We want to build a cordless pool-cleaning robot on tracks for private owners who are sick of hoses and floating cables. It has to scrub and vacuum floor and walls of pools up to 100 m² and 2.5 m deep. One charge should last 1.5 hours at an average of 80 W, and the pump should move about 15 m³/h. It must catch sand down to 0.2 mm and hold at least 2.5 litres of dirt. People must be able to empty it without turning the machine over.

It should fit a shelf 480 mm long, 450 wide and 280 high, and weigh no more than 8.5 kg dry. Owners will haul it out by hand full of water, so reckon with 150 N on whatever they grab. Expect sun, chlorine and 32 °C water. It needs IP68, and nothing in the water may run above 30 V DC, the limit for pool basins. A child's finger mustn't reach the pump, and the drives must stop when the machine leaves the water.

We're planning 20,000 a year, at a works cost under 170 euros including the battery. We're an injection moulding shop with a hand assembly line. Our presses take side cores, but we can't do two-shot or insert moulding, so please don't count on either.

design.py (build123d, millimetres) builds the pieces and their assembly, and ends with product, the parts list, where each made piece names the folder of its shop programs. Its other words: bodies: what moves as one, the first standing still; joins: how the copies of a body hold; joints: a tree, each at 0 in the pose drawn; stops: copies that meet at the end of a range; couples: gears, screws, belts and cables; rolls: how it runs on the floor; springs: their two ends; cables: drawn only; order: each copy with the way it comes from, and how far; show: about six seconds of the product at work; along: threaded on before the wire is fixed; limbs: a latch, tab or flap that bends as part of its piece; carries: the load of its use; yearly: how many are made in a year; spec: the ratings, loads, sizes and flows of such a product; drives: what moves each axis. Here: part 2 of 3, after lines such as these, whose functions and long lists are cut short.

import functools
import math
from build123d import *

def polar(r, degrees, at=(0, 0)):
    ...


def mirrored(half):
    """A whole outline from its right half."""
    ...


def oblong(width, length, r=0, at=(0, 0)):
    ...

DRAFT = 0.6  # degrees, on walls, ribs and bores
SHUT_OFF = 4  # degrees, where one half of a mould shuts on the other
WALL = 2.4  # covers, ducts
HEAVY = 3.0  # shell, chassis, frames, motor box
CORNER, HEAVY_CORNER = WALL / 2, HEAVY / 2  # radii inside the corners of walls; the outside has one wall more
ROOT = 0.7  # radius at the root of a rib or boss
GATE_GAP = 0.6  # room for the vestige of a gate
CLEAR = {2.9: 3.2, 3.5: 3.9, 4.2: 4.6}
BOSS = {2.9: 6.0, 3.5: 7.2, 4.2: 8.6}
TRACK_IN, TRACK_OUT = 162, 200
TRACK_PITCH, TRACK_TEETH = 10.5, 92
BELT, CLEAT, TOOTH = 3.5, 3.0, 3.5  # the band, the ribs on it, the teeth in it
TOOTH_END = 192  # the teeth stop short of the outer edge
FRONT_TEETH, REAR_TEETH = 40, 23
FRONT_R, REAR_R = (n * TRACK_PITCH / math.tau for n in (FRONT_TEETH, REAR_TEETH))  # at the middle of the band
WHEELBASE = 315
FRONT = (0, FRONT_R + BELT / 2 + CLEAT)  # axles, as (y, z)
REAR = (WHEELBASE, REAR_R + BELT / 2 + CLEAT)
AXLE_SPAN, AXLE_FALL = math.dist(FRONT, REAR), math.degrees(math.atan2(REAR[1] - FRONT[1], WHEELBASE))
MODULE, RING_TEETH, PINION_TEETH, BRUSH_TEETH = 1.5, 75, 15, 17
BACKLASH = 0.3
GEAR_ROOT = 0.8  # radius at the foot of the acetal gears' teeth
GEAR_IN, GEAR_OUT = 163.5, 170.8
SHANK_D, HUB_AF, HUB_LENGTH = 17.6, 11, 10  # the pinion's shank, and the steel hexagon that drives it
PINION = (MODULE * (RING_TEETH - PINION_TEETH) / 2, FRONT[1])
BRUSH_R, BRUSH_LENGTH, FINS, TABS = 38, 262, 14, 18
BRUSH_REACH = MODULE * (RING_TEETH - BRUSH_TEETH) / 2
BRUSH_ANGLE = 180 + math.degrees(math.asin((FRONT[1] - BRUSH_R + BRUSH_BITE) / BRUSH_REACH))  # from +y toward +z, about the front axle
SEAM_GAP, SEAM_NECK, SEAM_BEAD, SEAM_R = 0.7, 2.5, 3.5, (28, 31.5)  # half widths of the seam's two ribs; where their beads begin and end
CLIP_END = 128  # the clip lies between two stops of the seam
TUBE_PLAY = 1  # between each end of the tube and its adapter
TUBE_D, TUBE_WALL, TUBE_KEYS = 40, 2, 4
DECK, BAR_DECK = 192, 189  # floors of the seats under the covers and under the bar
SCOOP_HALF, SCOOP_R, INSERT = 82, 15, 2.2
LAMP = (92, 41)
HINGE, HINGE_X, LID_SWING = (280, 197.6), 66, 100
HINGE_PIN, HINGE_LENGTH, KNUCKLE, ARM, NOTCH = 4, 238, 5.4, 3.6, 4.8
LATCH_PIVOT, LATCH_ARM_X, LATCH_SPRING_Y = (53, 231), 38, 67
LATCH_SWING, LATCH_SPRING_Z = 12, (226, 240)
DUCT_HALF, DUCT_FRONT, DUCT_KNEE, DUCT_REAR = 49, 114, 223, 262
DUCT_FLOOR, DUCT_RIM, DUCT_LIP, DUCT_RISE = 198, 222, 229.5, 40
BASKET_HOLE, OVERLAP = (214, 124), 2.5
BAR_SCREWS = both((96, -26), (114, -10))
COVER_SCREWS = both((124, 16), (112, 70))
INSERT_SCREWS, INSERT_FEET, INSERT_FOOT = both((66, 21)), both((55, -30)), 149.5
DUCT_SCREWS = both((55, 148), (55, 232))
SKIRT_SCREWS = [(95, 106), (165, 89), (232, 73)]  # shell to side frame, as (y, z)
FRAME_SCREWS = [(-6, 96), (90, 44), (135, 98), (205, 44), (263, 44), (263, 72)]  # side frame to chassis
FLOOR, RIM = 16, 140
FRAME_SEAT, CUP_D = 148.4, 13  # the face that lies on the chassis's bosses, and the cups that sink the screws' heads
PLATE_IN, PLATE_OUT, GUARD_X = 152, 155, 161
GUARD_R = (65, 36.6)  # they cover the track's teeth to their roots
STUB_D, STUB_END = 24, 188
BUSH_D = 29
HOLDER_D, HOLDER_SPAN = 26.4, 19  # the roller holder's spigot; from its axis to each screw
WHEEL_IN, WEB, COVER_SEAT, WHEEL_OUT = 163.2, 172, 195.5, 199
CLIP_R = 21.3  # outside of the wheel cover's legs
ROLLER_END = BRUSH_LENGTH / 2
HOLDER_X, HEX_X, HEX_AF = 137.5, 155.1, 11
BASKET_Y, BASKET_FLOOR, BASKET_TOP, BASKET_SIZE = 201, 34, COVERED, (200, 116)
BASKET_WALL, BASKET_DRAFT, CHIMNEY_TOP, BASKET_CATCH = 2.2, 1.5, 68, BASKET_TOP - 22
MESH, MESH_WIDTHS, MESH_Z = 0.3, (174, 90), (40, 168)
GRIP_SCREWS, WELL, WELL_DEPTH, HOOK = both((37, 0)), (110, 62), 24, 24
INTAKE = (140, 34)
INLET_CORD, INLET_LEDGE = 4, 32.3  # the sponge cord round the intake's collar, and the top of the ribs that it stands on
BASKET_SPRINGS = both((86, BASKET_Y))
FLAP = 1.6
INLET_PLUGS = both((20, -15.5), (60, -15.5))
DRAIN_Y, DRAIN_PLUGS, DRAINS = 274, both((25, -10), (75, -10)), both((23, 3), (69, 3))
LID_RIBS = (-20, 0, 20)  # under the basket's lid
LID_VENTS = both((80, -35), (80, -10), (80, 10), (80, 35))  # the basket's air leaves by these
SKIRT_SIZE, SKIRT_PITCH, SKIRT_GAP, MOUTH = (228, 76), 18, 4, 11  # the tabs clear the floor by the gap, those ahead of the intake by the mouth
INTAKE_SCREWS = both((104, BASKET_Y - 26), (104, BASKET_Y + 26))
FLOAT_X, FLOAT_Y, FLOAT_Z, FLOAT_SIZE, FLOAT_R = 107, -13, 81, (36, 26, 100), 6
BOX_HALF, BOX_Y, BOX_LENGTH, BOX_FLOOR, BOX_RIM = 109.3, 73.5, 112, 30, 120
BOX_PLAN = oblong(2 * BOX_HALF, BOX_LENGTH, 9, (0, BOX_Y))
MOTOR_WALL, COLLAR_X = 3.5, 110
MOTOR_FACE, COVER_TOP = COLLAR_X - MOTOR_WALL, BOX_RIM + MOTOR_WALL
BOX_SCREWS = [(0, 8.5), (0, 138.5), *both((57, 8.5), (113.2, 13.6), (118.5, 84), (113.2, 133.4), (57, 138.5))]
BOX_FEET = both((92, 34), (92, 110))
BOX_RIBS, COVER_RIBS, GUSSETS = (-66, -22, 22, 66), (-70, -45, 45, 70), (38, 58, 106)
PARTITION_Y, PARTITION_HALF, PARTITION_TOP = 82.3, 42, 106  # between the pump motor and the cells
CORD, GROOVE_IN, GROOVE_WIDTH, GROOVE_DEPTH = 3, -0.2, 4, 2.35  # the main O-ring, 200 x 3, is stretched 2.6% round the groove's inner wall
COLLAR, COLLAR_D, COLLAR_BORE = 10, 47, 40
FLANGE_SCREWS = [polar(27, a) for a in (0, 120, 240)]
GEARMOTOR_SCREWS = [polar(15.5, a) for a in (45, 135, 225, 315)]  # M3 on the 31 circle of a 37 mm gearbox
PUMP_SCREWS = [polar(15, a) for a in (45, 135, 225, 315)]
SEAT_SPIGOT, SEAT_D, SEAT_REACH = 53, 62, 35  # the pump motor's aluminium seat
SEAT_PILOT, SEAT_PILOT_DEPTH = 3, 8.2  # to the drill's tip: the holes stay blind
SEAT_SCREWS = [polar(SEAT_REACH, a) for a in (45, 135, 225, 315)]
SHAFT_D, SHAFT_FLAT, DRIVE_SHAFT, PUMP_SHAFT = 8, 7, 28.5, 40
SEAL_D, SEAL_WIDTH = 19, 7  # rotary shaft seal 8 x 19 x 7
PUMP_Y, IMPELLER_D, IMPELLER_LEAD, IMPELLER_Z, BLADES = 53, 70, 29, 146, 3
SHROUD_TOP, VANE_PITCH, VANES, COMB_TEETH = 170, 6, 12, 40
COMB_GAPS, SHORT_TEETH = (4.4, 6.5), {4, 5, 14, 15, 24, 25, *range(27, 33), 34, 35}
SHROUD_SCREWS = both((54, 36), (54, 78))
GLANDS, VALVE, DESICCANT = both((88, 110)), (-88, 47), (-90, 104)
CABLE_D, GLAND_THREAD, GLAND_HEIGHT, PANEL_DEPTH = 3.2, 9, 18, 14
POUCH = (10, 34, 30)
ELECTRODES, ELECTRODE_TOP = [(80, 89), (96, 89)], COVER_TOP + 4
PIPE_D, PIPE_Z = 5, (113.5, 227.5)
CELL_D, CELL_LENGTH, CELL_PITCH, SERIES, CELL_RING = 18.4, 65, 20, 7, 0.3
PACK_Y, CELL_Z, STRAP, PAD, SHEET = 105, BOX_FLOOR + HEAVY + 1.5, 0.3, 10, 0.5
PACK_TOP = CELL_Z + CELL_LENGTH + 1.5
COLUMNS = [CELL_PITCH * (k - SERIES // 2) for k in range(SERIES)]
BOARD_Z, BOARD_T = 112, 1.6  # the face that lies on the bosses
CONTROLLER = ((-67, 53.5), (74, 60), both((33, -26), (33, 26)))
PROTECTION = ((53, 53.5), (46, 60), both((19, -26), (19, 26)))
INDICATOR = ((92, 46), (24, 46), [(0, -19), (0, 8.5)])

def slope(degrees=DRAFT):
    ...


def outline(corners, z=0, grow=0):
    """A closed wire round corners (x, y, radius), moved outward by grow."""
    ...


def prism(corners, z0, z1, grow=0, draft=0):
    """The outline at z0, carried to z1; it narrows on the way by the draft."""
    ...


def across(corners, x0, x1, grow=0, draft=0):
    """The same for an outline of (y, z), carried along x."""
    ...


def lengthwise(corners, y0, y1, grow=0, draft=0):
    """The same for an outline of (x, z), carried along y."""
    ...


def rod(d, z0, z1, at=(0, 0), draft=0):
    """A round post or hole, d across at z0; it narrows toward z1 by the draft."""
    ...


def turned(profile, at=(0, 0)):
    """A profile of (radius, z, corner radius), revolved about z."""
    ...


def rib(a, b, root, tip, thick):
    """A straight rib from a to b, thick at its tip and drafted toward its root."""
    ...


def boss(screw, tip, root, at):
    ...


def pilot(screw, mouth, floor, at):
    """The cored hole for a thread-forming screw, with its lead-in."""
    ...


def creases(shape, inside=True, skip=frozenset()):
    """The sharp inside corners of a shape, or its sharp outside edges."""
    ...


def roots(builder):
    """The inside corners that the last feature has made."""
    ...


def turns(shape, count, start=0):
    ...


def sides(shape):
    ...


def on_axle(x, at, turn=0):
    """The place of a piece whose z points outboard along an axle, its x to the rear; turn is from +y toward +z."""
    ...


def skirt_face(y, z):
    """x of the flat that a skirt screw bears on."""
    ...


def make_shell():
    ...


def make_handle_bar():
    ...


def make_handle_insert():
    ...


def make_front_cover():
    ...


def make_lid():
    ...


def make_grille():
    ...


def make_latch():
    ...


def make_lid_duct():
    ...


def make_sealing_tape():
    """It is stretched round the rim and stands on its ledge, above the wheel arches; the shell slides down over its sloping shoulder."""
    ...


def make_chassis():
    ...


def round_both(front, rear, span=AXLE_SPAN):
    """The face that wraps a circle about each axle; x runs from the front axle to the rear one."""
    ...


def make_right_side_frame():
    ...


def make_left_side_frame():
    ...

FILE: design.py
# ---------------------------------------------------------------- tracks and wheels; z runs outboard along the axle
def along_track(s, share=1):
    """The place on the middle of the band, s from its front end either way round; its y points out of the loop. share: as for the track."""
    way, wrap = math.copysign(1, s), math.radians(90 - AXLE_FALL) * FRONT_R
    s = abs(s)
    if s < wrap + WHEELBASE:
        turn = 180 - way * math.degrees(min(s, wrap) / FRONT_R)
        return Pos(*polar(FRONT_R * share, turn)) * Rot(0, 0, turn - 90) * Pos(way * max(s - wrap, 0) * share, 0)
    turn = way * math.degrees((TRACK_TEETH * TRACK_PITCH / 2 - s) / REAR_R)
    return Pos(*polar(REAR_R * share, turn, (AXLE_SPAN * share, 0))) * Rot(0, 0, turn - 90)


def make_track(share=1):
    """As it lies stretched on the wheels; with share, so much shorter and thicker."""
    # It is moulded to the wheels' outline and not round
    half, first, width = BELT / 2 / share, -TRACK_TEETH // 2, TRACK_OUT - TRACK_IN
    cleat = prism(mirrored([(2.6, half - 0.5), (1.6, half + CLEAT, 0.8)]), 0, width)
    cleat &= across([(0, 0), (half + CLEAT + 1, 0), (half + CLEAT + 1, width - 3.6), (half + 0.6, width), (0, width)], -4, 4)  # bevelled outboard
    tooth = prism(mirrored([(2.45, 0.5 - half), (1.4, -half - TOOTH)]), 0, TOOTH_END - TRACK_IN)
    outside, inside = (round_both(FRONT_R * share + t, REAR_R * share + t, AXLE_SPAN * share) for t in (half, -half))
    with BuildPart() as track:
        extrude(outside - inside, width, dir=(0, 0, 1))
        add([cleat.moved(along_track(k * TRACK_PITCH, share)) for k in range(first, -first, 2)]
            + [tooth.moved(along_track(k * TRACK_PITCH, share)) for k in range(first, -first)])
    return track.part


def gear_outline(teeth, z, over, under, fat, foot=0):
    """Involute teeth that stand so many modules over and under the pitch circle; fat is added all round, and foot is the radius at their roots."""
    pitch_r = MODULE * teeth / 2
    base_r, tip_r, root_r = pitch_r * math.cos(math.radians(20)), pitch_r + over * MODULE + fat, pitch_r - under * MODULE + fat
    involute = lambda r: math.degrees(math.tan(a := math.acos(min(base_r / r, 1))) - a)
    half = lambda r: 90 / teeth + math.degrees(fat / base_r) + involute(pitch_r) - involute(r)
    low = max(base_r, root_r)
    edges = []
    for k in range(teeth):
        at = lambda r, side, k=k: (*polar(r, 360 * k / teeth + side * half(r)), z)
        flank = [low, (2 * low + tip_r) / 3, tip_r]
        edges += [Edge.make_line(at(root_r, -1), at(low, -1))] if low > root_r else []
        edges += [Edge.make_three_point_arc(*(at(r, -1) for r in flank)), Edge.make_line(at(tip_r, -1), at(tip_r, 1)),
                  Edge.make_three_point_arc(*(at(r, 1) for r in flank[::-1]))]
        edges += [Edge.make_line(at(low, 1), at(root_r, 1))] if low > root_r else []
        edges.append(Edge.make_line(at(root_r, 1), at(root_r, -1, k + 1)))
    wire = Wire(edges)
    return wire.fillet_2d(foot, [v for v in wire.vertices() if math.isclose(math.hypot(v.X, v.Y), root_r)]) if foot else wire


def wheel(teeth, driven):
    """z = 0 is the inboard face of the web."""
    land = teeth * TRACK_PITCH / math.tau - BELT / 2 - 0.02
    root = land - TOOTH - 0.3
    inner, shoulder, seat, outer = (x - WEB for x in (WHEEL_IN, TOOTH_END + 0.5, COVER_SEAT, WHEEL_OUT))
    rim = root - HEAVY
    cogs = []
    for k in range(teeth):
        turn = 360 * (k + 0.5) / teeth
        cogs += [polar(r, turn + math.degrees(half / r)) for r, half in ((root, -2.1), (land, -1.6), (land, 1.6), (root, 2.1))]
    with BuildPart() as part:
        add(prism(cogs, shoulder, inner, draft=DRAFT))
        add(turned([(0, shoulder), (land, shoulder), (land - 0.1, outer, 0.6), (land - 2.5, outer), (land - 2.6, seat, 0.5), (0, seat)]))
        add(rod(2 * rim, WALL, outer, draft=-DRAFT), mode=Mode.SUBTRACT)
        fillet(roots(part), CORNER)
        if driven:
            add(Solid.make_loft([gear_outline(RING_TEETH, z, 1.2, 0.85, BACKLASH / 4 - z * slope()) for z in (0, inner)], ruled=True),
                mode=Mode.SUBTRACT)
        else:
            add(rod(2 * rim - 0.6, 0, inner, draft=-DRAFT), mode=Mode.SUBTRACT)
            fillet(roots(part), CORNER)
        # Hub, spokes and the slots for the cover
        add([rod(34.4, 1, inner, draft=DRAFT), rod(34.4, 1, STUB_END - 0.3 - WEB, draft=DRAFT)])
        fillet(roots(part), CORNER)
        for y in (-4.5, 4.5) if driven else (0,):
            add(turns(rib((15.5, y), (rim + 1, y), 1, 13, 1.6), 4, 45))
            fillet(roots(part), ROOT)
        if driven:
            window = (rod(2 * rim - 12, -1, 4) - rod(56, -1, 4)) & prism([(12, 0), (70, -58), (70, 58)], -1, 4)
            add(turns(window, 4), mode=Mode.SUBTRACT)
        add(turns(prism(oblong(3.2, 9, 0, (CLIP_R - 1.5, 0)), -2, 4), 4), mode=Mode.SUBTRACT)
        add([rod(BUSH_D + 0.3, inner, outer, draft=DRAFT), rod(BUSH_D + 1.3, inner, inner + 1, draft=45)], mode=Mode.SUBTRACT)
    return part.part


def make_front_wheel():
    return wheel(FRONT_TEETH, driven=True)


def make_rear_wheel():
    return wheel(REAR_TEETH, driven=False)


def wheel_cover(pitch_r):
    """z = 0 lies on the wheel's seat. The barbs' backs slope at 65 degrees: they hold about 40 N, and let go to a blade."""
    r, catch = pitch_r - BELT / 2 - 2.6 - GATE_GAP, WEB - COVER_SEAT - 0.05
    hub = 0.36 * r
    leg = [(CLIP_R - 2.1, 0.5), (CLIP_R - 1.6, catch - 3.5), (CLIP_R - 0.5, catch - 3.5), (CLIP_R + 0.9, catch - 0.8), (CLIP_R + 0.9, catch - 0.38),
           (CLIP_R, catch + 0.04), (CLIP_R, 0.5)]
    with BuildPart() as cover:
        add(turned([(0, 1), (hub - 4, 1), (hub - 3, 0), (r, 0), (r, WALL, 0.8), (hub + 1, WALL), (hub, WALL + 1.1, 0.8), (0, WALL + 1.1)]))
        add(turns(lengthwise(leg, -5, 5) & rib((10, 0), (30, 0), 2, catch - 4, 7.4), 4))
    return cover.part


def make_front_wheel_cover():
    return wheel_cover(FRONT_R)


def make_rear_wheel_cover():
    return wheel_cover(REAR_R)


def make_wheel_bushing():
    length = STUB_END - GUARD_X
    with BuildPart() as bushing:
        add([rod(36, 0, 2), rod(BUSH_D, 2, length, draft=DRAFT)])
        add([prism(oblong(5, 2.4, 0, (0, y)), -2.5, 0) for y in (-15.7, 15.7)])
        add([rod(STUB_D + 0.3, 0, length, draft=DRAFT), rod(STUB_D + 1.3, 0, 1, draft=45), prism(oblong(4.3, 40), length - 2.2, length)],
            mode=Mode.SUBTRACT)
    return bushing.part


def make_retaining_disc():
    with BuildPart() as disc:
        Cylinder(18, 2.5, align=(Align.CENTER, Align.CENTER, Align.MIN))
        add([prism(oblong(4, 1.8, 0, (0, y)), -2, 0) for y in (-13, 13)])
        Hole(CLEAR[4.2] / 2)
    return disc.part


def shaft_socket(z0, z1):
    """The hole for a motor's flatted shaft."""
    return rod(SHAFT_D + 0.02, z1, z0, draft=-DRAFT) - prism(oblong(4, 10, 0, (SHAFT_FLAT - SHAFT_D / 2 + 2, 0)), z1 + 1, z0 - 1, draft=DRAFT)


def hub_bore(z0, z1):
    return rod(SHAFT_D + 0.04, z0, z1) - prism(oblong(4, 10, 0, (SHAFT_FLAT - SHAFT_D / 2 + 2.02, 0)), z0 - 1, z1 + 1)


def hub_outline():
    return [(x, y, 0.6) for y, x in hexagon(HUB_AF)]


def make_drive_hub():
    """z = 0 lies on the end of the motor's shaft. Steel takes the flat's edge; the hexagon presses the pinion with 7 MPa at the current limit."""
    with BuildPart() as hub:
        extrude(Face(outline(hub_outline())), HUB_LENGTH, dir=(0, 0, -1))
        add(hub_bore(-HUB_LENGTH, 0), mode=Mode.SUBTRACT)
    return hub.part


def make_drive_pinion():
    """z = 0 lies on the end of the motor's shaft. The socket has 0.2 of play or more on the hub, which lets it lean by a degree."""
    teeth_in, teeth_out = (x - MOTOR_FACE - DRIVE_SHAFT for x in (GEAR_IN, GEAR_OUT))
    with BuildPart() as pinion:
        extrude(Face(gear_outline(PINION_TEETH, teeth_in, 1, 1.25, -BACKLASH / 4, GEAR_ROOT)), teeth_out - teeth_in, dir=(0, 0, 1))
        add(rod(SHANK_D, teeth_in, -HUB_LENGTH, draft=DRAFT))
        add([prism(hub_outline(), 0, -HUB_LENGTH, 0.1, -DRAFT), prism(hub_outline(), 0.6 - HUB_LENGTH, -HUB_LENGTH, 0.19, -40), rod(3.4, -1, 3),
             rod(11.4, 2.5, teeth_out, draft=-DRAFT), rod(14, teeth_in + 2.4, teeth_out, draft=-1)], mode=Mode.SUBTRACT)
    return pinion.part


# ---------------------------------------------------------------- brush roller
def hexagon(across_flats):
    return [polar(across_flats / math.sqrt(3), 60 * k) for k in range(6)]


def make_roller_gear():
    """z = 0 lies on the end of the adapter's hexagon. Its hub and the adapter's thrust face hold the roller's right end within 0.3 each way."""
    face = GEAR_OUT - GEAR_IN
    with BuildPart() as gear:
        add(Solid.make_loft([gear_outline(BRUSH_TEETH, z, 1, 1.25, (z - face) * slope() - BACKLASH / 4, GEAR_ROOT) for z in (0, face)], ruled=True))
        add(rod(18.8, 0, PLATE_OUT + 0.3 - GEAR_IN, draft=DRAFT))
        add([prism(hexagon(HEX_AF + 0.1), 0, HEX_X - GEAR_IN, draft=-DRAFT), rod(CLEAR[3.5], -1, 4), rod(16.6, 2.5, 9, draft=-1)], mode=Mode.SUBTRACT)
    return gear.part


def make_roller_adapter():
    """z = 0 is the face toward the tube, whose keys slide in the plug's slots."""
    bore, thrust, shoulder, end = TUBE_D - 2 * TUBE_WALL, HOLDER_X - 1.5 - ROLLER_END, HEX_X - ROLLER_END, GEAR_IN - ROLLER_END
    with BuildPart() as adapter:
        add(turned([(0, 0), (25, 0), (25, 2.5, 0.6), (23, 2.5), (22.9, thrust), (21, thrust), (20.9, 2.5), (10.6, 2.5), (10.5, thrust), (0, thrust)]))
        # Plug, journal and hexagon
        add(turned([(bore / 2 - 0.1, 0), (bore / 2 - 0.26, -15), (bore / 2 - 1, -16), (bore / 2 - 2.4, -16), (bore / 2 - 2.6, 0)]))
        fillet(creases(adapter.part), 0.8)
        add(rod(16, thrust, shoulder, draft=DRAFT))
        fillet(creases(adapter.part), 0.5)  # within the bushing's chamfer
        add(prism(hexagon(HEX_AF), end, shoulder, draft=-DRAFT))
        add(turns(prism(oblong(6, 3.3, 0, (bore / 2 - 1, 0)), 0, -17, draft=-DRAFT), TUBE_KEYS), mode=Mode.SUBTRACT)
        add(turns(rod(3, -1, 3, (13, 0)), 2), mode=Mode.SUBTRACT)  # the tube floods through these
        add([turned([(0, -1), (7.5, -1), (7.4, 2.4, CORNER), (5.4, 2.4), (5.15, shoulder - 5.5, CORNER), (0, shoulder - 5.5)]),
             pilot(3.5, end, shoulder - 3.5, (0, 0))], mode=Mode.SUBTRACT)
    return adapter.part


def tube_keys():
    return [[polar(math.hypot(r, y), 360 * k / TUBE_KEYS + math.degrees(math.atan2(y, r)))
             for r, y in ((TUBE_D / 2 - 1, -1.5), (TUBE_D / 2 - 1, 1.5), (TUBE_D / 2 - 4, 1.5), (TUBE_D / 2 - 4, -1.5))]
            for k in range(TUBE_KEYS)]


def make_roller_tube():
    with BuildPart() as tube:
        with BuildSketch():
            Circle(TUBE_D / 2)
            Circle(TUBE_D / 2 - TUBE_WALL, mode=Mode.SUBTRACT)
            add([Face(outline(key)) for key in tube_keys()])
        extrude(amount=ROLLER_END - TUBE_PLAY, both=True)
    return tube.part


def seam_gap():
    return oblong(BRUSH_R, 2 * SEAM_GAP, 0, (BRUSH_R / 2 + 10, 0))


def make_brush_sleeve():
    """A mat that is wrapped round the tube, 2% stretched, and closed by the clip; the seam lies toward +x."""
    end, base, pitch, (bead, top) = ROLLER_END - 0.3, TUBE_D / 2 + 2.3, BRUSH_LENGTH / TABS, SEAM_R
    fin = prism([(base - 1, -1.1), (BRUSH_R, -0.7), (BRUSH_R, 0.7), (base - 1, 1.1)], -end, end)
    fin -= [prism(oblong(14, 4, 0, (BRUSH_R - 5, 0)), z - 0.5, z + 0.5) for z in (pitch * (k - TABS / 2) for k in range(1, TABS))]
    seam = [(base - 1, -SEAM_NECK), (bead, -SEAM_NECK), (bead, -SEAM_BEAD), (top, -SEAM_BEAD, 1.5)]
    with BuildPart() as sleeve:
        Cylinder(base, 2 * end)
        add([*turns(fin, FINS)[1:], prism(seam + [(x, -y, *r) for x, y, *r in seam[::-1]], -end, end)])
        stop = [(base - 1, -SEAM_BEAD - 1.2), (top + 1.2, -SEAM_BEAD - 1.2, 2.4), (top + 1.2, SEAM_BEAD + 1.2, 2.4), (base - 1, SEAM_BEAD + 1.2)]
        add([prism(stop, way * (CLIP_END + 0.1), way * end) for way in (-1, 1)])
        Hole(TUBE_D / 2 - 0.45)  # moulded curled and not flat
        add(prism(seam_gap(), -end, end), mode=Mode.SUBTRACT)
    return sleeve.part


def clip_section():
    """Its lips snap under the two beads; a groove runs along its back."""
    (bead, top), wall, wide = SEAM_R, 1.3, SEAM_BEAD + 0.02
    half = [(top + wall - 0.4, 0), (top + wall + 0.2, 0.8), (top + wall + 0.2, wide + wall, 2.6), (bead - 1.6, wide + wall), (bead - 1.6, wide),
            (bead - 0.5, SEAM_NECK + 0.2), (bead - 0.02, SEAM_NECK + 0.2), (bead - 0.02, wide), (top + 0.05, wide, 1.4)]
    return half + [(x, -y, *r) for x, y, *r in half[:0:-1]]


def make_brush_clip():
    with BuildPart() as clip:
        extrude(Face(outline(clip_section())), CLIP_END, dir=(0, 0, 1), both=True)
    return clip.part


def make_roller_holder():
    """z = 0 is its face toward the roller; x points away from the front axle."""
    foot, end = PLATE_IN - HOLDER_X, PLATE_OUT - HOLDER_X
    with BuildPart() as holder:
        add([turned([(0, 0), (24, 0, 0.6), (24, WALL, 0.6), (0, WALL)]), rod(HOLDER_D, end, 1, draft=-DRAFT)])
        fillet(creases(holder.part), CORNER)
        # This wall closes the guard ring over the side frame's slot
        top, axle = GUARD_X - HOLDER_X, (-BRUSH_REACH, 0)
        outer, inner, lean = GUARD_R[0] - 0.2, GUARD_R[0] - 2.2, (top - WALL) * slope()
        ring = turned([(inner - 1.5, 1), (outer + lean, 1), (outer, top), (inner, top), (inner - lean, WALL, ROOT), (inner - 1.5, WALL)], axle)
        add(ring & rib((10, 0), (30, 0), 1, top, HOLDER_D - 0.2))
        add([boss(3.5, foot, 1, (0, y)) for y in (-HOLDER_SPAN, HOLDER_SPAN)])
        fillet(roots(holder), 0.5)
        add([rib((0, y * 0.62), (0, y * 0.85), 1, foot, 1.8) for y in (-HOLDER_SPAN, HOLDER_SPAN)])
        add(turns(rib((12, 0), (20, 0), 1, foot, 1.8), 2))
        fillet(roots(holder), 0.5)
        add(rod(21, 0, end - WALL, draft=DRAFT), mode=Mode.SUBTRACT)
        fillet(roots(holder), ROOT)
        add([rod(16.3, 0, end), rod(22, 0, 1, draft=45),
             *(pilot(3.5, foot, WALL, (0, y)) for y in (-HOLDER_SPAN, HOLDER_SPAN))], mode=Mode.SUBTRACT)
        add(prism(oblong(24.6, 3.4), 0, 2.3, draft=1), mode=Mode.SUBTRACT)  # for the bushing's lugs
    return holder.part


def make_roller_bushing():
    with BuildPart() as bushing:
        add([rod(26, -1.2, 0), rod(20.8, 0, 14.8, draft=DRAFT), prism(oblong(24.2, 3), 0, 2, draft=1)])
        chamfer(bushing.edges().sort_by(Axis.Z)[-1], 0.5)
        add([rod(16.3, -1.2, 17, draft=DRAFT), rod(17.2, -1.2, -0.5, draft=45)], mode=Mode.SUBTRACT)
    return bushing.part


# ---------------------------------------------------------------- motor box and pump
def on_collars(*shapes):
    """At the seat of each drive's seal flange, which stands on the wall at z = 0."""
    return [copy for shape in shapes for copy in sides(shape.moved(on_axle(COLLAR_X, PINION)))]


def collar_room(screws, clear):
    gland = turned([(0, 0), (COLLAR_BORE / 2 - 0.08, 0, CORNER), (COLLAR_BORE / 2, COLLAR - 2.6), (21.5, COLLAR - 2.6), (21.5, COLLAR - 0.4),
                    (21.9, COLLAR), (0, COLLAR)])
    return [gland, rod(14.2, -MOTOR_WALL - 0.1, 1), *(rod(clear, -MOTOR_WALL - 0.1, 1, at) for at in screws)]


def box_form(t=0, top=BOX_RIM):
    form = prism(BOX_PLAN, BOX_FLOOR + t, top, -t, -DRAFT)
    return form.fillet(HEAVY_CORNER + HEAVY - t, form.faces().sort_by(Axis.Z)[0].edges())


def box_flange():
    return oblong(2 * BOX_HALF + 29, BOX_LENGTH + 28, 14, (0, BOX_Y))


def make_motor_box():
    floor, rim, pack_end = BOX_FLOOR + HEAVY, BOX_RIM - 4.4, SERIES * CELL_PITCH / 2 + 2
    with BuildPart() as box:
        add([box_form(), prism(box_flange(), BOX_RIM, rim, draft=1)])
        fillet(creases(box.part), HEAVY_CORNER)
        add([boss(4.2, BOX_RIM - 16, rim + 1, at) for at in BOX_SCREWS])
        # Webs tie the bosses to the wall, and gussets carry the flange at the ends
        for x, y in BOX_SCREWS:
            add(rib((x, y), (max(-100, min(x, 100)), max(BOX_Y - 47, min(y, BOX_Y + 47))), rim + 1, BOX_RIM - 15, 2))
        for y in GUSSETS:
            side = [(BOX_HALF - 1, rim + 1), (BOX_HALF + 13, rim + 1), (BOX_HALF + 13, rim - 1), (BOX_HALF - 1, rim - 12)]
            plan = [(BOX_HALF - 2, y - 1.1), (BOX_HALF + 14, y - 0.9), (BOX_HALF + 14, y + 0.9), (BOX_HALF - 2, y + 1.1)]
            add(sides(lengthwise(side, y - 2, y + 2) & prism(plan, rim + 1, rim - 13, draft=DRAFT)))
        add([boss(4.2, FLOOR + HEAVY, BOX_FLOOR + 1, at) for at in BOX_FEET]
            + [rib((x, BOX_Y - 48), (x, BOX_Y + 48), BOX_FLOOR + 1, BOX_FLOOR - 8, 1.8) for x in BOX_RIBS])
        fillet(roots(box), ROOT)
        add(on_collars(rod(COLLAR_D, COLLAR, -3, draft=-DRAFT)))
        fillet(roots(box), CORNER)
        add(on_collars(*(boss(3.5, COLLAR, -1.5, at) for at in FLANGE_SCREWS)))
        add(on_collars(*(pilot(3.5, COLLAR, -0.7, at) for at in FLANGE_SCREWS)), mode=Mode.SUBTRACT)
        add([box_form(HEAVY, BOX_RIM + 1), prism(BOX_PLAN, BOX_RIM - GROOVE_DEPTH, BOX_RIM + 1, GROOVE_IN + GROOVE_WIDTH)
             - prism(BOX_PLAN, rim, BOX_RIM + 2, GROOVE_IN)], mode=Mode.SUBTRACT)
        # Seats for the gearmotors' faces, the battery's cradle, and a pocket that squeezes the desiccant
        pocket = oblong(POUCH[0] - 1.2, POUCH[1] - 1.2, 3, DESICCANT)
        add(prism(pocket, floor - 1, floor + 20, 2, DRAFT) - prism(pocket, floor - 1, floor + 20, draft=-DRAFT))
        fillet(roots(box), ROOT)
        for y in (PINION[0] - 11, PINION[0] + 11):
            add(sides(prism(oblong(2, 5, 0, (MOTOR_FACE + 1, y)), floor + 10, PINION[1] + 14)))
        add(sides(rib((pack_end, PACK_Y - 16), (pack_end, PACK_Y + 16), floor - 1, floor + 14, 1.8)))
        fillet(roots(box), ROOT)
        # This wall keeps the pump motor's heat off the cells, and its can off their straps as the cover comes down
        add(rib((-PARTITION_HALF, PARTITION_Y), (PARTITION_HALF, PARTITION_Y), floor - 1, PARTITION_TOP, 1.4))
        fillet(roots(box), CORNER)
        add([part.moved(on_axle(side * COLLAR_X, PINION)) for side in (-1, 1) for part in collar_room(GEARMOTOR_SCREWS, 3.4)], mode=Mode.SUBTRACT)
        add([pilot(4.2, BOX_RIM, BOX_RIM - 14, at) for at in BOX_SCREWS]
            + [pilot(4.2, FLOOR + HEAVY, BOX_FLOOR + 0.5, at) for at in BOX_FEET], mode=Mode.SUBTRACT)
    return box.part


def board_screws():
    return [(x + dx, y + dy) for (x, y), _, holes in (CONTROLLER, PROTECTION, INDICATOR) for dx, dy in holes]


PUMP_COLLAR = Pos(0, PUMP_Y, COVER_TOP) * Rot(0, 0, 90)


def seat_screws():
    return [(x, PUMP_Y + y) for x, y in SEAT_SCREWS]


def make_box_cover():
    middle, post_top, pump = BOX_RIM + 1.5, SHROUD_TOP - WALL, (0, PUMP_Y)
    with BuildPart() as cover:
        add(prism(box_flange(), BOX_RIM, COVER_TOP, draft=1))
        add(prism(BOX_PLAN, BOX_RIM, BOX_RIM - 4, -2.4, 3) - prism(BOX_PLAN, BOX_RIM, BOX_RIM - 4, -4.2, -1))
        add([boss(4.2, post_top, middle, at) for at in SHROUD_SCREWS] + [rod(10, ELECTRODE_TOP, middle, at, -1) for at in ELECTRODES])
        # Ribs; those over the O-ring keep it squeezed between the screws
        add([rib((x, BOX_Y - 57), (x, BOX_Y + 57), middle, COVER_TOP + 8, 1.8) for x in COVER_RIBS])
        add(sides(rib((BOX_HALF + 1, BOX_Y - 54), (BOX_HALF + 1, BOX_Y + 54), middle, COVER_TOP + 11, 2.2)))
        add([rib((-half, BOX_Y + y), (half, BOX_Y + y), middle, COVER_TOP + high, 1.8)
             for half, y, high in ((104, -57, 5), (70, 26, 7), (104, 57, 7))])
        # Underneath: bosses for the boards and the pump's seat, and ribs that press the battery's pad
        add([boss(2.9, BOARD_Z, middle, at) for at in board_screws()] + [boss(3.5, COVER_TOP - 13.2, middle, at) for at in seat_screws()]
            + [rib((-56, y), (56, y), middle, PACK_TOP + SHEET + 0.68 * PAD, 1.8) for y in (PACK_Y - 7, PACK_Y, PACK_Y + 7)])
        add([rod(SEAT_SPIGOT + 0.3, BOX_RIM - 1, COVER_TOP, pump), rod(SEAT_SPIGOT + 5.4, COVER_TOP - 1.55, COVER_TOP, pump),
             *(pilot(3.5, COVER_TOP, COVER_TOP - 11.2, at) for at in seat_screws())], mode=Mode.SUBTRACT)
        add([pilot(4.2, post_top, COVER_TOP + 12, at) for at in SHROUD_SCREWS]
            + [pilot(2.9, BOARD_Z, BOX_RIM + 1, at) for at in board_screws()], mode=Mode.SUBTRACT)
        add([rod(4.6, BOX_RIM, COVER_TOP + 9.5, at, 1) for at in SHROUD_SCREWS], mode=Mode.SUBTRACT)
        add([rod(CLEAR[4.2], BOX_RIM - 1, COVER_TOP + 1, at) for at in BOX_SCREWS], mode=Mode.SUBTRACT)
        # Each O-ring lies in a recess that a head or a flange closes
        for at in ELECTRODES:
            add([rod(4.2, BOX_RIM - 1, ELECTRODE_TOP, at, -DRAFT), rod(6.5, ELECTRODE_TOP - 0.78, ELECTRODE_TOP, at)], mode=Mode.SUBTRACT)
        for at in (*GLANDS, LAMP, VALVE):
            add([rod(12.2, BOX_RIM - 1, COVER_TOP, at), rod(15.8, COVER_TOP - 1.15, COVER_TOP, at)], mode=Mode.SUBTRACT)
    return cover.part


def pump_seat_casting():
    """z = 0 lies on the cover. The motor's face is screwed to its underside, and its rim and collar stand in the pump's inflow."""
    lean = 3
    with BuildPart() as seat:
        add([rod(SEAT_D, 0, HEAVY, draft=lean), rod(SEAT_SPIGOT, 0, -MOTOR_WALL, draft=1.5), rod(COLLAR_D, COLLAR, 1, draft=-lean)])
        add(turns(prism(oblong(16, 9, 4, (SEAT_REACH - 3.5, 0)), 0, HEAVY, draft=lean), len(SEAT_SCREWS), 45))
        add(prism(oblong(6, 12, 1.5, (2 - SEAT_D / 2, 0)), 0, HEAVY, draft=lean))  # the gate breaks off this pad
        add([rod(BOSS[3.5], COLLAR, 1, at, -lean) for at in FLANGE_SCREWS]
            + turns(prism(oblong(5, 4, 0, (COLLAR_D / 2 + 1, 0)), COLLAR, 1, draft=-lean), len(FLANGE_SCREWS)))
        add(turned([(0, 0), (COLLAR_BORE / 2 - 0.25, 0, 0.8), (COLLAR_BORE / 2 + 0.15, COLLAR - 2.6), (21.44, COLLAR - 2.6), (21.56, COLLAR - 0.4),
                    (21.9, COLLAR), (0, COLLAR)]), mode=Mode.SUBTRACT)
        add([rod(14.2, -MOTOR_WALL, 0.1, draft=-lean), *(rod(4.3, -MOTOR_WALL, 0.1, at, -lean) for at in PUMP_SCREWS),
             *(rod(CLEAR[3.5], 0, HEAVY, at, -lean) for at in SEAT_SCREWS)], mode=Mode.SUBTRACT)
    return seat.part


def make_pump_seat():
    r, tip = SEAT_PILOT / 2, COLLAR - SEAT_PILOT_DEPTH
    with BuildPart() as seat:
        add(pump_seat_casting())
        add([turned([(0, COLLAR), (r, COLLAR), (r, tip + 0.6 * r), (0, tip)], at) for at in FLANGE_SCREWS], mode=Mode.SUBTRACT)
    return seat.part


def make_seal_flange():
    """z = 0 lies on the collar."""
    floor = HEAVY - SEAL_WIDTH
    with BuildPart() as flange:
        with BuildSketch():
            Circle(COLLAR_D / 2)
            add([Face(outline(oblong(16, 9, 4, (23.5, 0)))).rotate(Axis.Z, a) for a in (0, 120, 240)])
        extrude(amount=HEAVY)
        add([turned([(19.9, 0), (19.9, -2.8), (19.8, -4), (19.2, -5), (17.9, -5), (17.8, 0)]), rod(SEAL_D + 4.6, 0, floor - 2, draft=1)])
        add(turned([(0, HEAVY), (SEAL_D / 2 + 0.5, HEAVY), (SEAL_D / 2 - 0.04, HEAVY - 0.8), (SEAL_D / 2 - 0.11, floor), (4.75, floor),
                    (4.75, floor - 2), (0, floor - 2)]), mode=Mode.SUBTRACT)
        with Locations(*FLANGE_SCREWS):
            Hole(CLEAR[3.5] / 2)
    return flange.part


def blade(inner, outer, below=None):
    """One left-handed helical blade; with below, all that lies under its middle down to that height, with ends and rim that lean."""
    wires = []
    for k, thick in enumerate((1.2, 1.8, 2.1, 2.2, 2.1, 1.8, 1.2)):
        turn = 16 * k
        z = 3 + IMPELLER_LEAD * turn / 360
        low, high, lean = (-thick / 2, thick / 2, 0) if below is None else (below - z, 0, SHUT_OFF)
        section = outline([(inner, low), (outer - low * slope(lean), low), (outer, high), (inner, high)])
        wires.append(section.moved(Rot(0, 0, -turn) * Pos(0, 0, z) * Rot(lean * (3 - k) / 3, 0, 0) * Location(Plane.XZ)))
    return Solid.make_loft(wires)


def make_impeller():
    socket = BOX_RIM + PUMP_SHAFT - IMPELLER_Z
    with BuildPart() as impeller:
        add(turned([(0, 0), (12, 0), (11.8, socket + 2.5, 1.5), (0, socket + 2.5)]))
        add(turns(blade(10.8, IMPELLER_D / 2), BLADES))
        add([turned([(6.3, 0), (9.8, 0), (9.6, socket), (6.5, socket)]), shaft_socket(0, socket), rod(SHAFT_D + 1, 0, 0.5, draft=45),
             rod(3.4, socket - 1, socket + 3)], mode=Mode.SUBTRACT)
    return impeller.part


def hood_plan(rear):
    return mirrored([(DUCT_HALF, PUMP_Y - 41, 39), (DUCT_HALF, rear)])


def hood_ears(z0, z1):
    return [prism(oblong(15, 11, 4, (x - math.copysign(2, x), y)), z0, z1) for x, y in SHROUD_SCREWS]


def ramp(under=0):
    """Side view of the plate that leads the water up to the lid's duct."""
    y = PUMP_Y + IMPELLER_D / 2 + 3
    return [(y, SHROUD_TOP - under / 2), (DUCT_FRONT - 3.5, DUCT_FLOOR + WALL - under / 2), (DUCT_FRONT - 1, DUCT_FLOOR + WALL - under / 2)]

def make_shroud():
    r, under, (foot, knee, lip) = IMPELLER_D / 2 + 1, SHROUD_TOP - WALL, ramp()
    with BuildPart() as shroud:
        add([prism(hood_plan(foot[0] + 1), under, SHROUD_TOP), *hood_ears(under, SHROUD_TOP), rod(2 * r + 5.7, under, IMPELLER_Z, (0, PUMP_Y), 1)])
        add(across([foot, knee, lip, (lip[0], lip[1] - 1.2), (foot[0] + 1, under), (foot[0], under)], -DUCT_HALF, DUCT_HALF)
            & prism(oblong(2 * DUCT_HALF - 5.8, 300), under, 205, draft=1))
        add([rod(2 * r, SHROUD_TOP, IMPELLER_Z, (0, PUMP_Y), -DRAFT), *(rod(CLEAR[4.2], under, SHROUD_TOP, at) for at in SHROUD_SCREWS)],
            mode=Mode.SUBTRACT)
        chord = lambda off: math.sqrt((r + 1) ** 2 - off ** 2)
        add([rib((x, PUMP_Y - chord(x)), (x, PUMP_Y + chord(x)), SHROUD_TOP, SHROUD_TOP - 4, 1.4)
             for x in (VANE_PITCH * (k - (VANES - 1) / 2) for k in range(VANES))])
        add([rib((-chord(y), PUMP_Y + y), (chord(y), PUMP_Y + y), SHROUD_TOP, SHROUD_TOP - 3.5, 1.4) for y in (-12, 12)])
        comb = [turns(rib((r + 0.8, 0), (r + 4, 0), under + 1, COVER_TOP + gap, 1.4), COMB_TEETH, 180 / COMB_TEETH) for gap in COMB_GAPS]
        add([Pos(0, PUMP_Y) * comb[k in SHORT_TEETH][k] for k in range(COMB_TEETH)])
    return shroud.part


def under_roof(t=0):
    return across([(0, 150), (0, 171), (27, 198, 25), (63, 201, 12), (82, 222, 40), (DUCT_FRONT + 9, 246), (DUCT_FRONT + 9, 150)], -60, 60, -t)


def hood(t=0):
    return prism(hood_plan(DUCT_FRONT + 9), SHROUD_TOP - t, 250, -t, 1) & under_roof(t)


def make_duct_cover():
    with BuildPart() as cover:
        add([hood(), *hood_ears(SHROUD_TOP, SHROUD_TOP + WALL)])
        add([hood(WALL), prism(oblong(120, 20, 0, (0, DUCT_FRONT + 9)), 160, 260),
             *(rod(CLEAR[4.2], SHROUD_TOP, SHROUD_TOP + WALL, at) for at in SHROUD_SCREWS)], mode=Mode.SUBTRACT)
    return cover.part


def make_light_pipe():
    with BuildPart() as pipe:
        Cylinder(PIPE_D / 2, PIPE_Z[1] - PIPE_Z[0], align=(Align.CENTER, Align.CENTER, Align.MIN))
    return pipe.part


# ---------------------------------------------------------------- battery and boards
def cell_places():
    return [(x, y) for x in COLUMNS for y in (-CELL_PITCH / 2, CELL_PITCH / 2)]


def make_cell_holder():
    """z = 0 lies on the cells' ends; the sockets take 18650 cells. The blocks bear on each cell's bottom or on its ring, and on no strap."""
    between = [(x + CELL_PITCH / 2, 0) for x in COLUMNS[:-1]]
    with BuildPart() as holder:
        add([rod(CELL_D + 3.2, 0, 8, at, 1) for at in cell_places()] + [rod(10, 0, 8, at, 1) for at in between])
        add([rod(CELL_D + 0.25, 0, 8, at, -1) for at in cell_places()] + [rod(6, 0, 8, at, -1) for at in between], mode=Mode.SUBTRACT)
        add([prism(oblong(12.4, 12.4, 1, at), -1.5, 0) for at in between])
    return holder.part


STRAP_WIDTH, LINK_TAB, END_TAB = 7, -20, -23


def link_strap_plan():
    reach = (CELL_PITCH + STRAP_WIDTH) / 2
    return mirrored([(2.5, LINK_TAB, 1), (2.5, -reach, 1), (reach, -reach, 1), (reach, reach, 1)]), oblong(CELL_PITCH - STRAP_WIDTH,
            CELL_PITCH - STRAP_WIDTH, 1)


def end_strap_plan():
    return mirrored([(STRAP_WIDTH / 2, END_TAB, 1), (STRAP_WIDTH / 2, (CELL_PITCH + STRAP_WIDTH) / 2, 1)])


def make_link_strap():
    edge, window = link_strap_plan()
    with BuildPart() as strap:
        extrude(Face(outline(edge), [outline(window)]), STRAP, dir=(0, 0, 1))
    return strap.part


def make_end_strap():
    with BuildPart() as strap:
        extrude(Face(outline(end_strap_plan())), STRAP, dir=(0, 0, 1))
    return strap.part


PAD_PLAN, PACK_COVER_PLAN = oblong(120, 18, 3), oblong(142, 36, 3)


def make_pack_cover():
    """It insulates the upper straps."""
    with BuildPart() as cover:
        extrude(Face(outline(PACK_COVER_PLAN)), SHEET, dir=(0, 0, 1))
    return cover.part


def make_battery_pad():
    with BuildPart() as pad:
        extrude(Face(outline(PAD_PLAN)), PAD, dir=(0, 0, 1))
    return pad.part


BOARD_HOLE, BOARD_CORNER = 3.2, 2


def bare_board(layout):
    _, size, holes = layout
    with BuildPart() as board:
        with BuildSketch():
            RectangleRounded(*size, BOARD_CORNER)
            with Locations(*holes):
                Circle(BOARD_HOLE / 2, mode=Mode.SUBTRACT)
        extrude(amount=BOARD_T)
    return board.part


def make_controller_board():
    return bare_board(CONTROLLER)


def make_protection_board():
    return bare_board(PROTECTION)


def make_indicator_board():
    return bare_board(INDICATOR)


# ---------------------------------------------------------------- basket, flaps and floats
def basket_form(t=0):
    """The chimney's flared mouth finds the chassis's intake, and fits it within 0.3."""
    plan = oblong(INTAKE[0] + 5.4, INTAKE[1] + 5.4, 5.5)
    chimney = [prism(plan, BASKET_FLOOR - 1, CHIMNEY_TOP + t, t, 1), prism(plan, BASKET_FLOOR - 1, BASKET_FLOOR + 4 + t, 4.2 + 1.4 * t, 45)]
    return prism(oblong(*BASKET_SIZE, 8), BASKET_TOP + t, BASKET_FLOOR + t, -t + t * slope(BASKET_DRAFT), BASKET_DRAFT) - chimney


def mesh_places():
    """The four panels lie on the inside of the walls: front, right, rear, left."""
    middle = sum(MESH_Z) / 2
    inset = BASKET_WALL + MESH + (BASKET_TOP - middle) * slope(BASKET_DRAFT)
    return [Rot(0, 0, 90 * k) * Pos(0, inset - BASKET_SIZE[1 - k % 2] / 2, middle) * Rot(90 + BASKET_DRAFT, 0, 0) for k in range(4)]


def mesh_plan(width):
    return oblong(width, MESH_Z[1] - MESH_Z[0], 2)


def mesh(width):  # woven polypropylene, 180 micron, cut hot
    with BuildPart() as panel:
        extrude(Face(outline(mesh_plan(width))), MESH, dir=(0, 0, 1))
    return panel.part


def make_long_mesh():
    return mesh(MESH_WIDTHS[0])


def make_short_mesh():
    return mesh(MESH_WIDTHS[1])


def make_basket():
    bar, high = 5, (MESH_Z[1] - MESH_Z[0] - 3) / 2
    with BuildPart() as basket:
        add([basket_form(), prism(oblong(*BASKET_SIZE, 8), BASKET_TOP - BASKET_WALL, BASKET_TOP, 2.5)])
        add(sides(prism(oblong(4, HOOK + 4, 0, (BASKET_SIZE[0] / 2 + 0.5, 0)), BASKET_CATCH, BASKET_CATCH + BASKET_WALL)))
        add([rod(16.4, BASKET_FLOOR + 1, BASKET_FLOOR - 4, (x, 0), 1) - rod(12.8, BASKET_FLOOR, BASKET_FLOOR - 4, (x, 0), -3)
             for x, _ in BASKET_SPRINGS])
        add(basket_form(BASKET_WALL), mode=Mode.SUBTRACT)
        for k, place in enumerate(mesh_places()):
            width, count = MESH_WIDTHS[k % 2], (4, 2)[k % 2]
            wide = (width - 3) / count
            windows = [prism(oblong(wide - bar, high - bar, 3, (wide * (i - (count - 1) / 2), j * high / 2)), -0.2, 2.6, draft=-5)
                       for i in range(count) for j in (-1, 1)]
            add([window.moved(place) for window in windows], mode=Mode.SUBTRACT)
        add([prism(oblong(INTAKE[0] - 2, INTAKE[1] - 6, 3, (0, 4)), CHIMNEY_TOP - 1, CHIMNEY_TOP + 4),
             *(rod(5, CHIMNEY_TOP - 1, CHIMNEY_TOP + 4, at) for at in INLET_PLUGS)], mode=Mode.SUBTRACT)
    return basket.part


def well(t=0):
    return prism(oblong(*WELL, 10), BASKET_WALL, BASKET_WALL - WELL_DEPTH - t, t, 3)


def hook_taper():
    """The width of a hook of the basket's lid, which narrows toward its barb."""
    return across(mirrored([(HOOK / 2 + z * slope(SHUT_OFF), z) for z in (-30, 5)]), BASKET_SIZE[0] / 2 - 5, BASKET_SIZE[0] / 2 + 8)


def over_barb(outer):
    """The room over a barb, out to that x: the mould reaches it through a window in the lid, with sides that lean."""
    inner, tip = BASKET_SIZE[0] / 2 + 0.6, BASKET_CATCH - BASKET_TOP - 0.3
    return lengthwise([(inner, tip), (outer, tip), (outer, 4), (inner - (4 - tip) * slope(SHUT_OFF), 4)], -HOOK, HOOK) & hook_taper()


def make_basket_lid():
    """z = 0 lies on the basket's rim; the brim covers the deck's hole, and the handle stands in a well."""
    x, catch = BASKET_SIZE[0] / 2 + 2.8, BASKET_CATCH - BASKET_TOP - 0.05
    plan = oblong(*BASKET_SIZE, 8)
    hook = [(x + 0.2, 1), (x, catch), (x - 1.9, catch), (x - 1.9, catch - 0.8), (x + 0.5, catch - 6), (x + 1.9, catch - 6), (x + 2.4, 1)]
    with BuildPart() as lid:
        add([prism(oblong(*BASKET_HOLE, 10), 0, BASKET_WALL, OVERLAP), well(BASKET_WALL)])
        add(prism(plan, 0, -5, -BASKET_WALL - 0.3, 3) - prism(plan, 0, -5, -BASKET_WALL - 2, -1))
        add([rib((-96.4, y), (96.4, y), 1, -9, 1.2) for y in LID_RIBS])
        add(sides(lengthwise(hook, -HOOK, HOOK) & hook_taper()))
        add([well(), *sides(over_barb(x + 0.2) & prism(oblong(*BASKET_HOLE), 0, 4)),
             *(rod(CLEAR[3.5], -WELL_DEPTH - 1, 0, at) for at in GRIP_SCREWS), *(rod(2, -1, 3, at) for at in LID_VENTS)], mode=Mode.SUBTRACT)
    return lid.part


GRIP_FOOT = BASKET_TOP - WELL_DEPTH + BASKET_WALL
GRIP_HEIGHT = DUCT_FLOOR - 0.1 - GRIP_FOOT


def make_basket_handle():
    plan = oblong(92, 18, 8)
    with BuildPart() as handle:
        add(prism(plan, GRIP_HEIGHT - 7, GRIP_HEIGHT, draft=2))
        fillet(handle.edges().group_by(Axis.Z)[-1], 2.5)
        add(prism(plan, GRIP_HEIGHT - 7, GRIP_HEIGHT - BASKET_WALL, -BASKET_WALL, 2), mode=Mode.SUBTRACT)
        add([boss(3.5, 0, GRIP_HEIGHT - 1, at) for at in GRIP_SCREWS])
        add([pilot(3.5, 0, GRIP_HEIGHT - BASKET_WALL, at) for at in GRIP_SCREWS], mode=Mode.SUBTRACT)
    return handle.part


def flap(width, length, plugs, grip):
    """z = 0 lies on the seat; the plugs are pulled through its wall."""
    with BuildPart() as part:
        extrude(Face(outline(oblong(width, length, 4))), FLAP, dir=(0, 0, 1))
        add([turned([(0, 0), (2.45, 0), (2.45, -grip), (3, -grip), (3, -grip - 0.6), (1.5, -grip - 3.5), (0, -grip - 3.5)], at) for at in plugs])
    return part.part


def make_inlet_flap():
    return flap(INTAKE[0] + 6, INTAKE[1] + 8, INLET_PLUGS, BASKET_WALL)


def make_drain_flap():
    return flap(188, 30, DRAIN_PLUGS, HEAVY)


def make_intake_skirt():
    """z = 0 lies on the underside of the chassis."""
    (width, length), deep, tab = SKIRT_SIZE, SKIRT_GAP - FLOOR, SKIRT_PITCH / 2 - 0.7
    with BuildPart() as skirt:
        add(prism(oblong(width, length, 4), -2, 0) - prism(oblong(INTAKE[0] + 12, INTAKE[1] + 12, 6), -2, 0))
        add([rib((x - tab, y), (x + tab, y), -1, MOUTH - FLOOR if y < 0 and abs(x) < INTAKE[0] / 2 else deep, 1.3)
             for x in (SKIRT_PITCH * (k + 0.5) for k in range(-6, 6)) for y in (2 - length / 2, length / 2 - 2)])
        add([rib((x, y - tab), (x, y + tab), -1, deep, 1.3) for y in (-SKIRT_PITCH, 0, SKIRT_PITCH) for x in (2 - width / 2, width / 2 - 2)])
        add([rod(CLEAR[3.5], -3, 1, (x, y - BASKET_Y)) for x, y in INTAKE_SCREWS], mode=Mode.SUBTRACT)
    return skirt.part


def make_float():
    with BuildPart() as block:
        with BuildSketch():
            RectangleRounded(*FLOAT_SIZE[:2], FLOAT_R)
        extrude(amount=FLOAT_SIZE[2])
    return block.part


BASKET_SPRING = dict(wire=1.0, outer=12, active_coils=4, free_length=26, fitted_length=BASKET_FLOOR - FLOOR - HEAVY)
LATCH_SPRING = dict(wire=0.7, outer=7.4, active_coils=7, free_length=19, fitted_length=LATCH_SPRING_Z[1] - LATCH_SPRING_Z[0])


def coil(wire, outer, fitted_length, **_):
    with BuildPart() as spring:
        Cylinder(outer / 2, fitted_length, align=(Align.CENTER, Align.CENTER, Align.MIN))
        Hole(outer / 2 - wire)
    return spring.part


def make_basket_spring():
    return coil(**BASKET_SPRING)


def make_latch_spring():
    return coil(**LATCH_SPRING)


# ---------------------------------------------------------------- bought parts
def screw(d, length, head, high, point):
    with BuildPart() as part:
        add(turned([(0, -length), (point[0] / 2, -length), (d / 2, point[1] - length), (d / 2, 0), (head / 2, 0), (head / 2, 0.5 * high),
                    (0.33 * head, high), (0, high)]))
        add([prism(oblong(*size), 0.45 * high, high) for size in ((0.5 * head, 0.7), (0.7, 0.5 * head))], mode=Mode.SUBTRACT)
    return part.part


def make_tapping_screw(d, length):
    return screw(d, length, 1.9 * d, 0.83 * d, (0.2 * d, 0.8 * d))


def make_machine_screw(d, length):
    return screw(d, length, *{3: (5.6, 2.4), 4: (8, 3.1)}[d], (0.77 * d, 0.12 * d))


def make_pin(d, length):
    with BuildPart() as pin:
        Cylinder(d / 2, length, align=(Align.CENTER, Align.CENTER, Align.MIN))
        chamfer(pin.edges().filter_by(GeomType.CIRCLE), d / 10)
    return pin.part


def make_o_ring(bore, cord):
    with BuildPart() as ring:
        Torus((bore + cord) / 2, cord / 2)
    return ring.part


def make_main_o_ring():
    path = outline(BOX_PLAN, 0, GROOVE_IN + CORD / 2)
    with BuildPart() as ring:
        add(Solid.sweep(Face(Wire.make_circle(CORD / 2, Plane(path @ 0, z_dir=path % 0))), path))
    return ring.part


def make_inlet_seal():
    """The basket's flared mouth squeezes it by 1 against the intake's collar; it is drawn round."""
    path = outline(oblong(*INTAKE, 3, (0, BASKET_Y)), 0, 2.2 + INLET_CORD / 2)
    with BuildPart() as ring:
        add(Solid.sweep(Face(Wire.make_circle(INLET_CORD / 2, Plane(path @ 0, z_dir=path % 0))), path))
    return ring.part


def make_shaft_seal():
    with BuildPart() as seal:
        add(turned([(SEAL_D / 2, 0), (SEAL_D / 2, SEAL_WIDTH), (8, SEAL_WIDTH), (8, 2), (5.6, 2), (5.6, 6), (4.6, 6), (SHAFT_D / 2 - 0.15, 4.8),
                    (4.5, 2), (SHAFT_D / 2 - 0.1, 0.6), (4.4, 0)]))
    return seal.part


def motor_case(profile, screws, d):
    """z = 0 is the mounting face."""
    with BuildPart() as case:
        add(turned([(SHAFT_D / 2 + 0.02, 3), (7, 3), (7, 0), *profile, (0, profile[-1][1]), (0, -20), (SHAFT_D / 2 + 0.02, -20)]))
        add([rod(d, 0, -7, at) for at in screws], mode=Mode.SUBTRACT)
    return case.part


GEARMOTOR_LENGTH, PUMP_LENGTH = 72, 76


def make_gearmotor():
    return motor_case([(18.5, 0, 0.5), (18.5, -24), (17.2, -24), (17.2, -61), (15, -61), (15, -GEARMOTOR_LENGTH, 1)], GEARMOTOR_SCREWS, 3)


def make_pump_motor():
    return motor_case([(26, 0, 1), (26, -8), (25.5, -8), (25.5, -64), (26, -64), (26, -PUMP_LENGTH, 2)], PUMP_SCREWS, 4)


def make_motor_shaft(length, flat):
    with BuildPart() as shaft:
        add(turned([(0, -20), (SHAFT_D / 2, -20), (SHAFT_D / 2, length - 0.5), (SHAFT_D / 2 - 0.5, length), (1.5, length), (1.5, length - 10),
                    (0, length - 10)]))
        add(prism(oblong(4, 10, 0, (SHAFT_FLAT - SHAFT_D / 2 + 2, 0)), length - flat, length), mode=Mode.SUBTRACT)
    return shaft.part


def make_cell():
    r, shoulder = CELL_D / 2, CELL_LENGTH - CELL_RING
    with BuildPart() as cell:
        add(turned([(0, 0), (r - 0.4, 0), (r, 0.5), (r, shoulder - 0.3), (r - 0.2, shoulder), (4, shoulder), (4, CELL_LENGTH), (0, CELL_LENGTH)]))
    return cell.part


def make_cell_ring():
    with BuildPart() as ring:
        Cylinder(9, CELL_RING, align=(Align.CENTER, Align.CENTER, Align.MIN))
        Hole(4.5)
    return ring.part


def make_thermistor():
    """A film sensor, bent round a cell's side."""
    with BuildPart() as sensor:
        add((rod(CELL_D + 2, 0, 12) - rod(CELL_D, 0, 12)) & prism(oblong(6, 5, 0, (CELL_D / 2, 0)), 0, 12))
    return sensor.part


def panel_part(depth, top, bore=0):
    """A part for a 12 mm panel hole; z = 0 lies on the panel."""
    with BuildPart() as part:
        add(turned([(bore / 2, -depth), (5.3, -depth), (6, 0.7 - depth), (6, 0), (9, 0), *top, (bore / 2, top[-1][1])]))
    return part.part


def make_power_button():
    return panel_part(PANEL_DEPTH, [(9, 2), (7.5, 3), (5, 3), (5, 5, 1)])


def make_charging_socket():
    return panel_part(PANEL_DEPTH, [(9, 2.5), (6, 2.5), (6, 4), (8.5, 4), (8.5, 15, 1.5)])


def make_gland(bore):
    return panel_part(GLAND_THREAD, [(9, 3), (6, 3), (6, 5), (7.8, 5), (7.8, GLAND_HEIGHT, 3)], bore)


def make_relief_valve():
    return panel_part(GLAND_THREAD, [(9, 3), (7.8, 3), (7.8, 8, 1.5)])


def make_electrode_nut():
    with BuildPart() as nut:
        extrude(Face(outline(hexagon(7))), 3.2, dir=(0, 0, 1))
        Hole(2)
    return nut.part


def make_panel_nut():
    with BuildPart() as nut:
        extrude(Face(outline(hexagon(18))), 6, dir=(0, 0, 1))
        Hole(6)
    return nut.part


def make_desiccant():
    with BuildPart() as pouch:
        Box(*POUCH, align=(Align.CENTER, Align.CENTER, Align.MIN))
        fillet(pouch.edges(), 4)
    return pouch.part


# ---------------------------------------------------------------- assembly
SIDES = (-1, 1)  # left, right
OVER = Rot(180, 0, 0)
WHEEL_TURN = AXLE_FALL  # the wheels' grooves meet the track's teeth, and the gears follow
PINION_TURN = WHEEL_TURN * RING_TEETH / PINION_TEETH
ROLLER_TURN = BRUSH_ANGLE - (BRUSH_ANGLE - WHEEL_TURN) * RING_TEETH / BRUSH_TEETH
CELL_TOP = CELL_Z + CELL_LENGTH
WATCHED = SERIES  # the thermistor lies on this cell, the nearest to the pump motor
PORTS = [*GLANDS, LAMP, VALVE]


def pair(x, at, turn=0):
    return [on_axle(side * x, at, turn) for side in SIDES]


def heads_up(spots, z):
    return [Pos(*at, z) for at in spots]


def heads_down(spots, z):
    return [Pos(*at, z) * OVER for at in spots]


if __name__ == "__main__":
    small, short, medium, long = (make_tapping_screw(*size) for size in ((2.9, 9.5), (3.5, 13), (4.2, 13), (4.2, 16)))
    shaft_screw, gearmotor_screw, pump_screw = (make_machine_screw(*size) for size in ((3, 10), (3, 8), (4, 8)))
    track, front_wheel, rear_wheel = make_track(), make_front_wheel(), make_rear_wheel()
    front_cap, rear_cap, bushing, disc = make_front_wheel_cover(), make_rear_wheel_cover(), make_wheel_bushing(), make_retaining_disc()
    adapter, holder, roller_bushing = make_roller_adapter(), make_roller_holder(), make_roller_bushing()
    gearmotor, drive_shaft, pinion = make_gearmotor(), make_motor_shaft(DRIVE_SHAFT, 10.5), make_drive_pinion()
    flange, seal, flange_ring = make_seal_flange(), make_shaft_seal(), make_o_ring(39.5, 2)
    cell, cell_holder, link, end_strap = make_cell(), make_cell_holder(), make_link_strap(), make_end_strap()
    gland, gland_ring, panel_nut, cell_ring, hub = make_gland(CABLE_D), make_o_ring(12, 1.5), make_panel_nut(), make_cell_ring(), make_drive_hub()
    cells = [Pos(x, PACK_Y + y, CELL_TOP) * OVER if k // 2 % 2 else Pos(x, PACK_Y + y, CELL_Z) for k, (x, y) in enumerate(cell_places())]
    block, basket_spring, long_mesh, short_mesh = make_float(), make_basket_spring(), make_long_mesh(), make_short_mesh()
    collars = [*pair(COLLAR_X, PINION), PUMP_COLLAR]
    basket, pump = Pos(0, BASKET_Y), Pos(0, PUMP_Y)
    assembly = Compound(children=[
        Pos() * make_chassis(),  # Chassis-1
        Location(Plane.YZ) * make_left_side_frame(),  # Left side frame-1
        Location(Plane.YZ) * make_right_side_frame(),  # Right side frame-1
        *[place * medium for at in FRAME_SCREWS for place in pair(FRAME_SEAT + HEAVY, at)],  # Frame screw
        Pos(0, BASKET_Y, FLOOR) * make_intake_skirt(),  # Intake skirt-1
        *[place * short for place in heads_down(INTAKE_SCREWS, FLOOR - 2)],  # Skirt screw
        Pos(0, DRAIN_Y, FLOOR) * Rot(0, 180, 0) * make_drain_flap(),  # Drain flap-1
        *[Pos(side * FLOAT_X, FLOAT_Y, FLOAT_Z) * block for side in SIDES],  # Float
        Pos() * make_sealing_tape(),  # Sealing tape-1
        Pos(0, 0, INLET_LEDGE + INLET_CORD / 2) * make_inlet_seal(),  # Inlet seal-1
        Pos() * make_shell(),  # Shell-1
        *[place * medium for at in SKIRT_SCREWS for place in pair(skirt_face(*at), at)],  # Shell screw
        Pos() * make_handle_bar(),  # Handle bar-1
        *[place * short for place in heads_down(BAR_SCREWS, BAR_DECK - HEAVY)],  # Bar screw
        Pos() * make_handle_insert(),  # Handle insert-1
        *[place * short for place in heads_up(INSERT_SCREWS, DECK + INSERT) + heads_down(INSERT_FEET, INSERT_FOOT - HEAVY)],  # Insert screw
        Pos() * make_front_cover(),  # Front cover-1
        *[place * short for place in heads_down(COVER_SCREWS, DECK - HEAVY)],  # Cover screw
        Pos() * make_lid(),  # Lid-1
        on_axle(0, HINGE) * Pos(0, 0, -HINGE_LENGTH / 2) * make_pin(HINGE_PIN, HINGE_LENGTH),  # Hinge pin-1
        Pos() * make_grille(),  # Grille-1
        Pos() * make_lid_duct(),  # Lid duct-1
        *[place * short for place in heads_down(DUCT_SCREWS, DUCT_RIM - WALL)],  # Duct screw
        Pos() * make_latch(),  # Latch-1
        on_axle(0, LATCH_PIVOT) * Pos(0, 0, -45) * make_pin(3, 90),  # Latch pin-1
        Pos(0, LATCH_SPRING_Y, LATCH_SPRING_Z[0]) * make_latch_spring(),  # Latch spring-1
        *[place * track for place in pair(TRACK_IN, FRONT, AXLE_FALL)],  # Track
        *[place * front_wheel for place in pair(WEB, FRONT, WHEEL_TURN)],  # Front wheel
        *[place * rear_wheel for place in pair(WEB, REAR, WHEEL_TURN)],  # Rear wheel
        *[place * front_cap for place in pair(COVER_SEAT, FRONT, WHEEL_TURN)],  # Front wheel cover
        *[place * rear_cap for place in pair(COVER_SEAT, REAR, WHEEL_TURN)],  # Rear wheel cover
        *[place * bushing for at in (FRONT, REAR) for place in pair(GUARD_X, at)],  # Wheel bushing
        *[place * disc for at in (FRONT, REAR) for place in pair(STUB_END, at)],  # Retaining disc
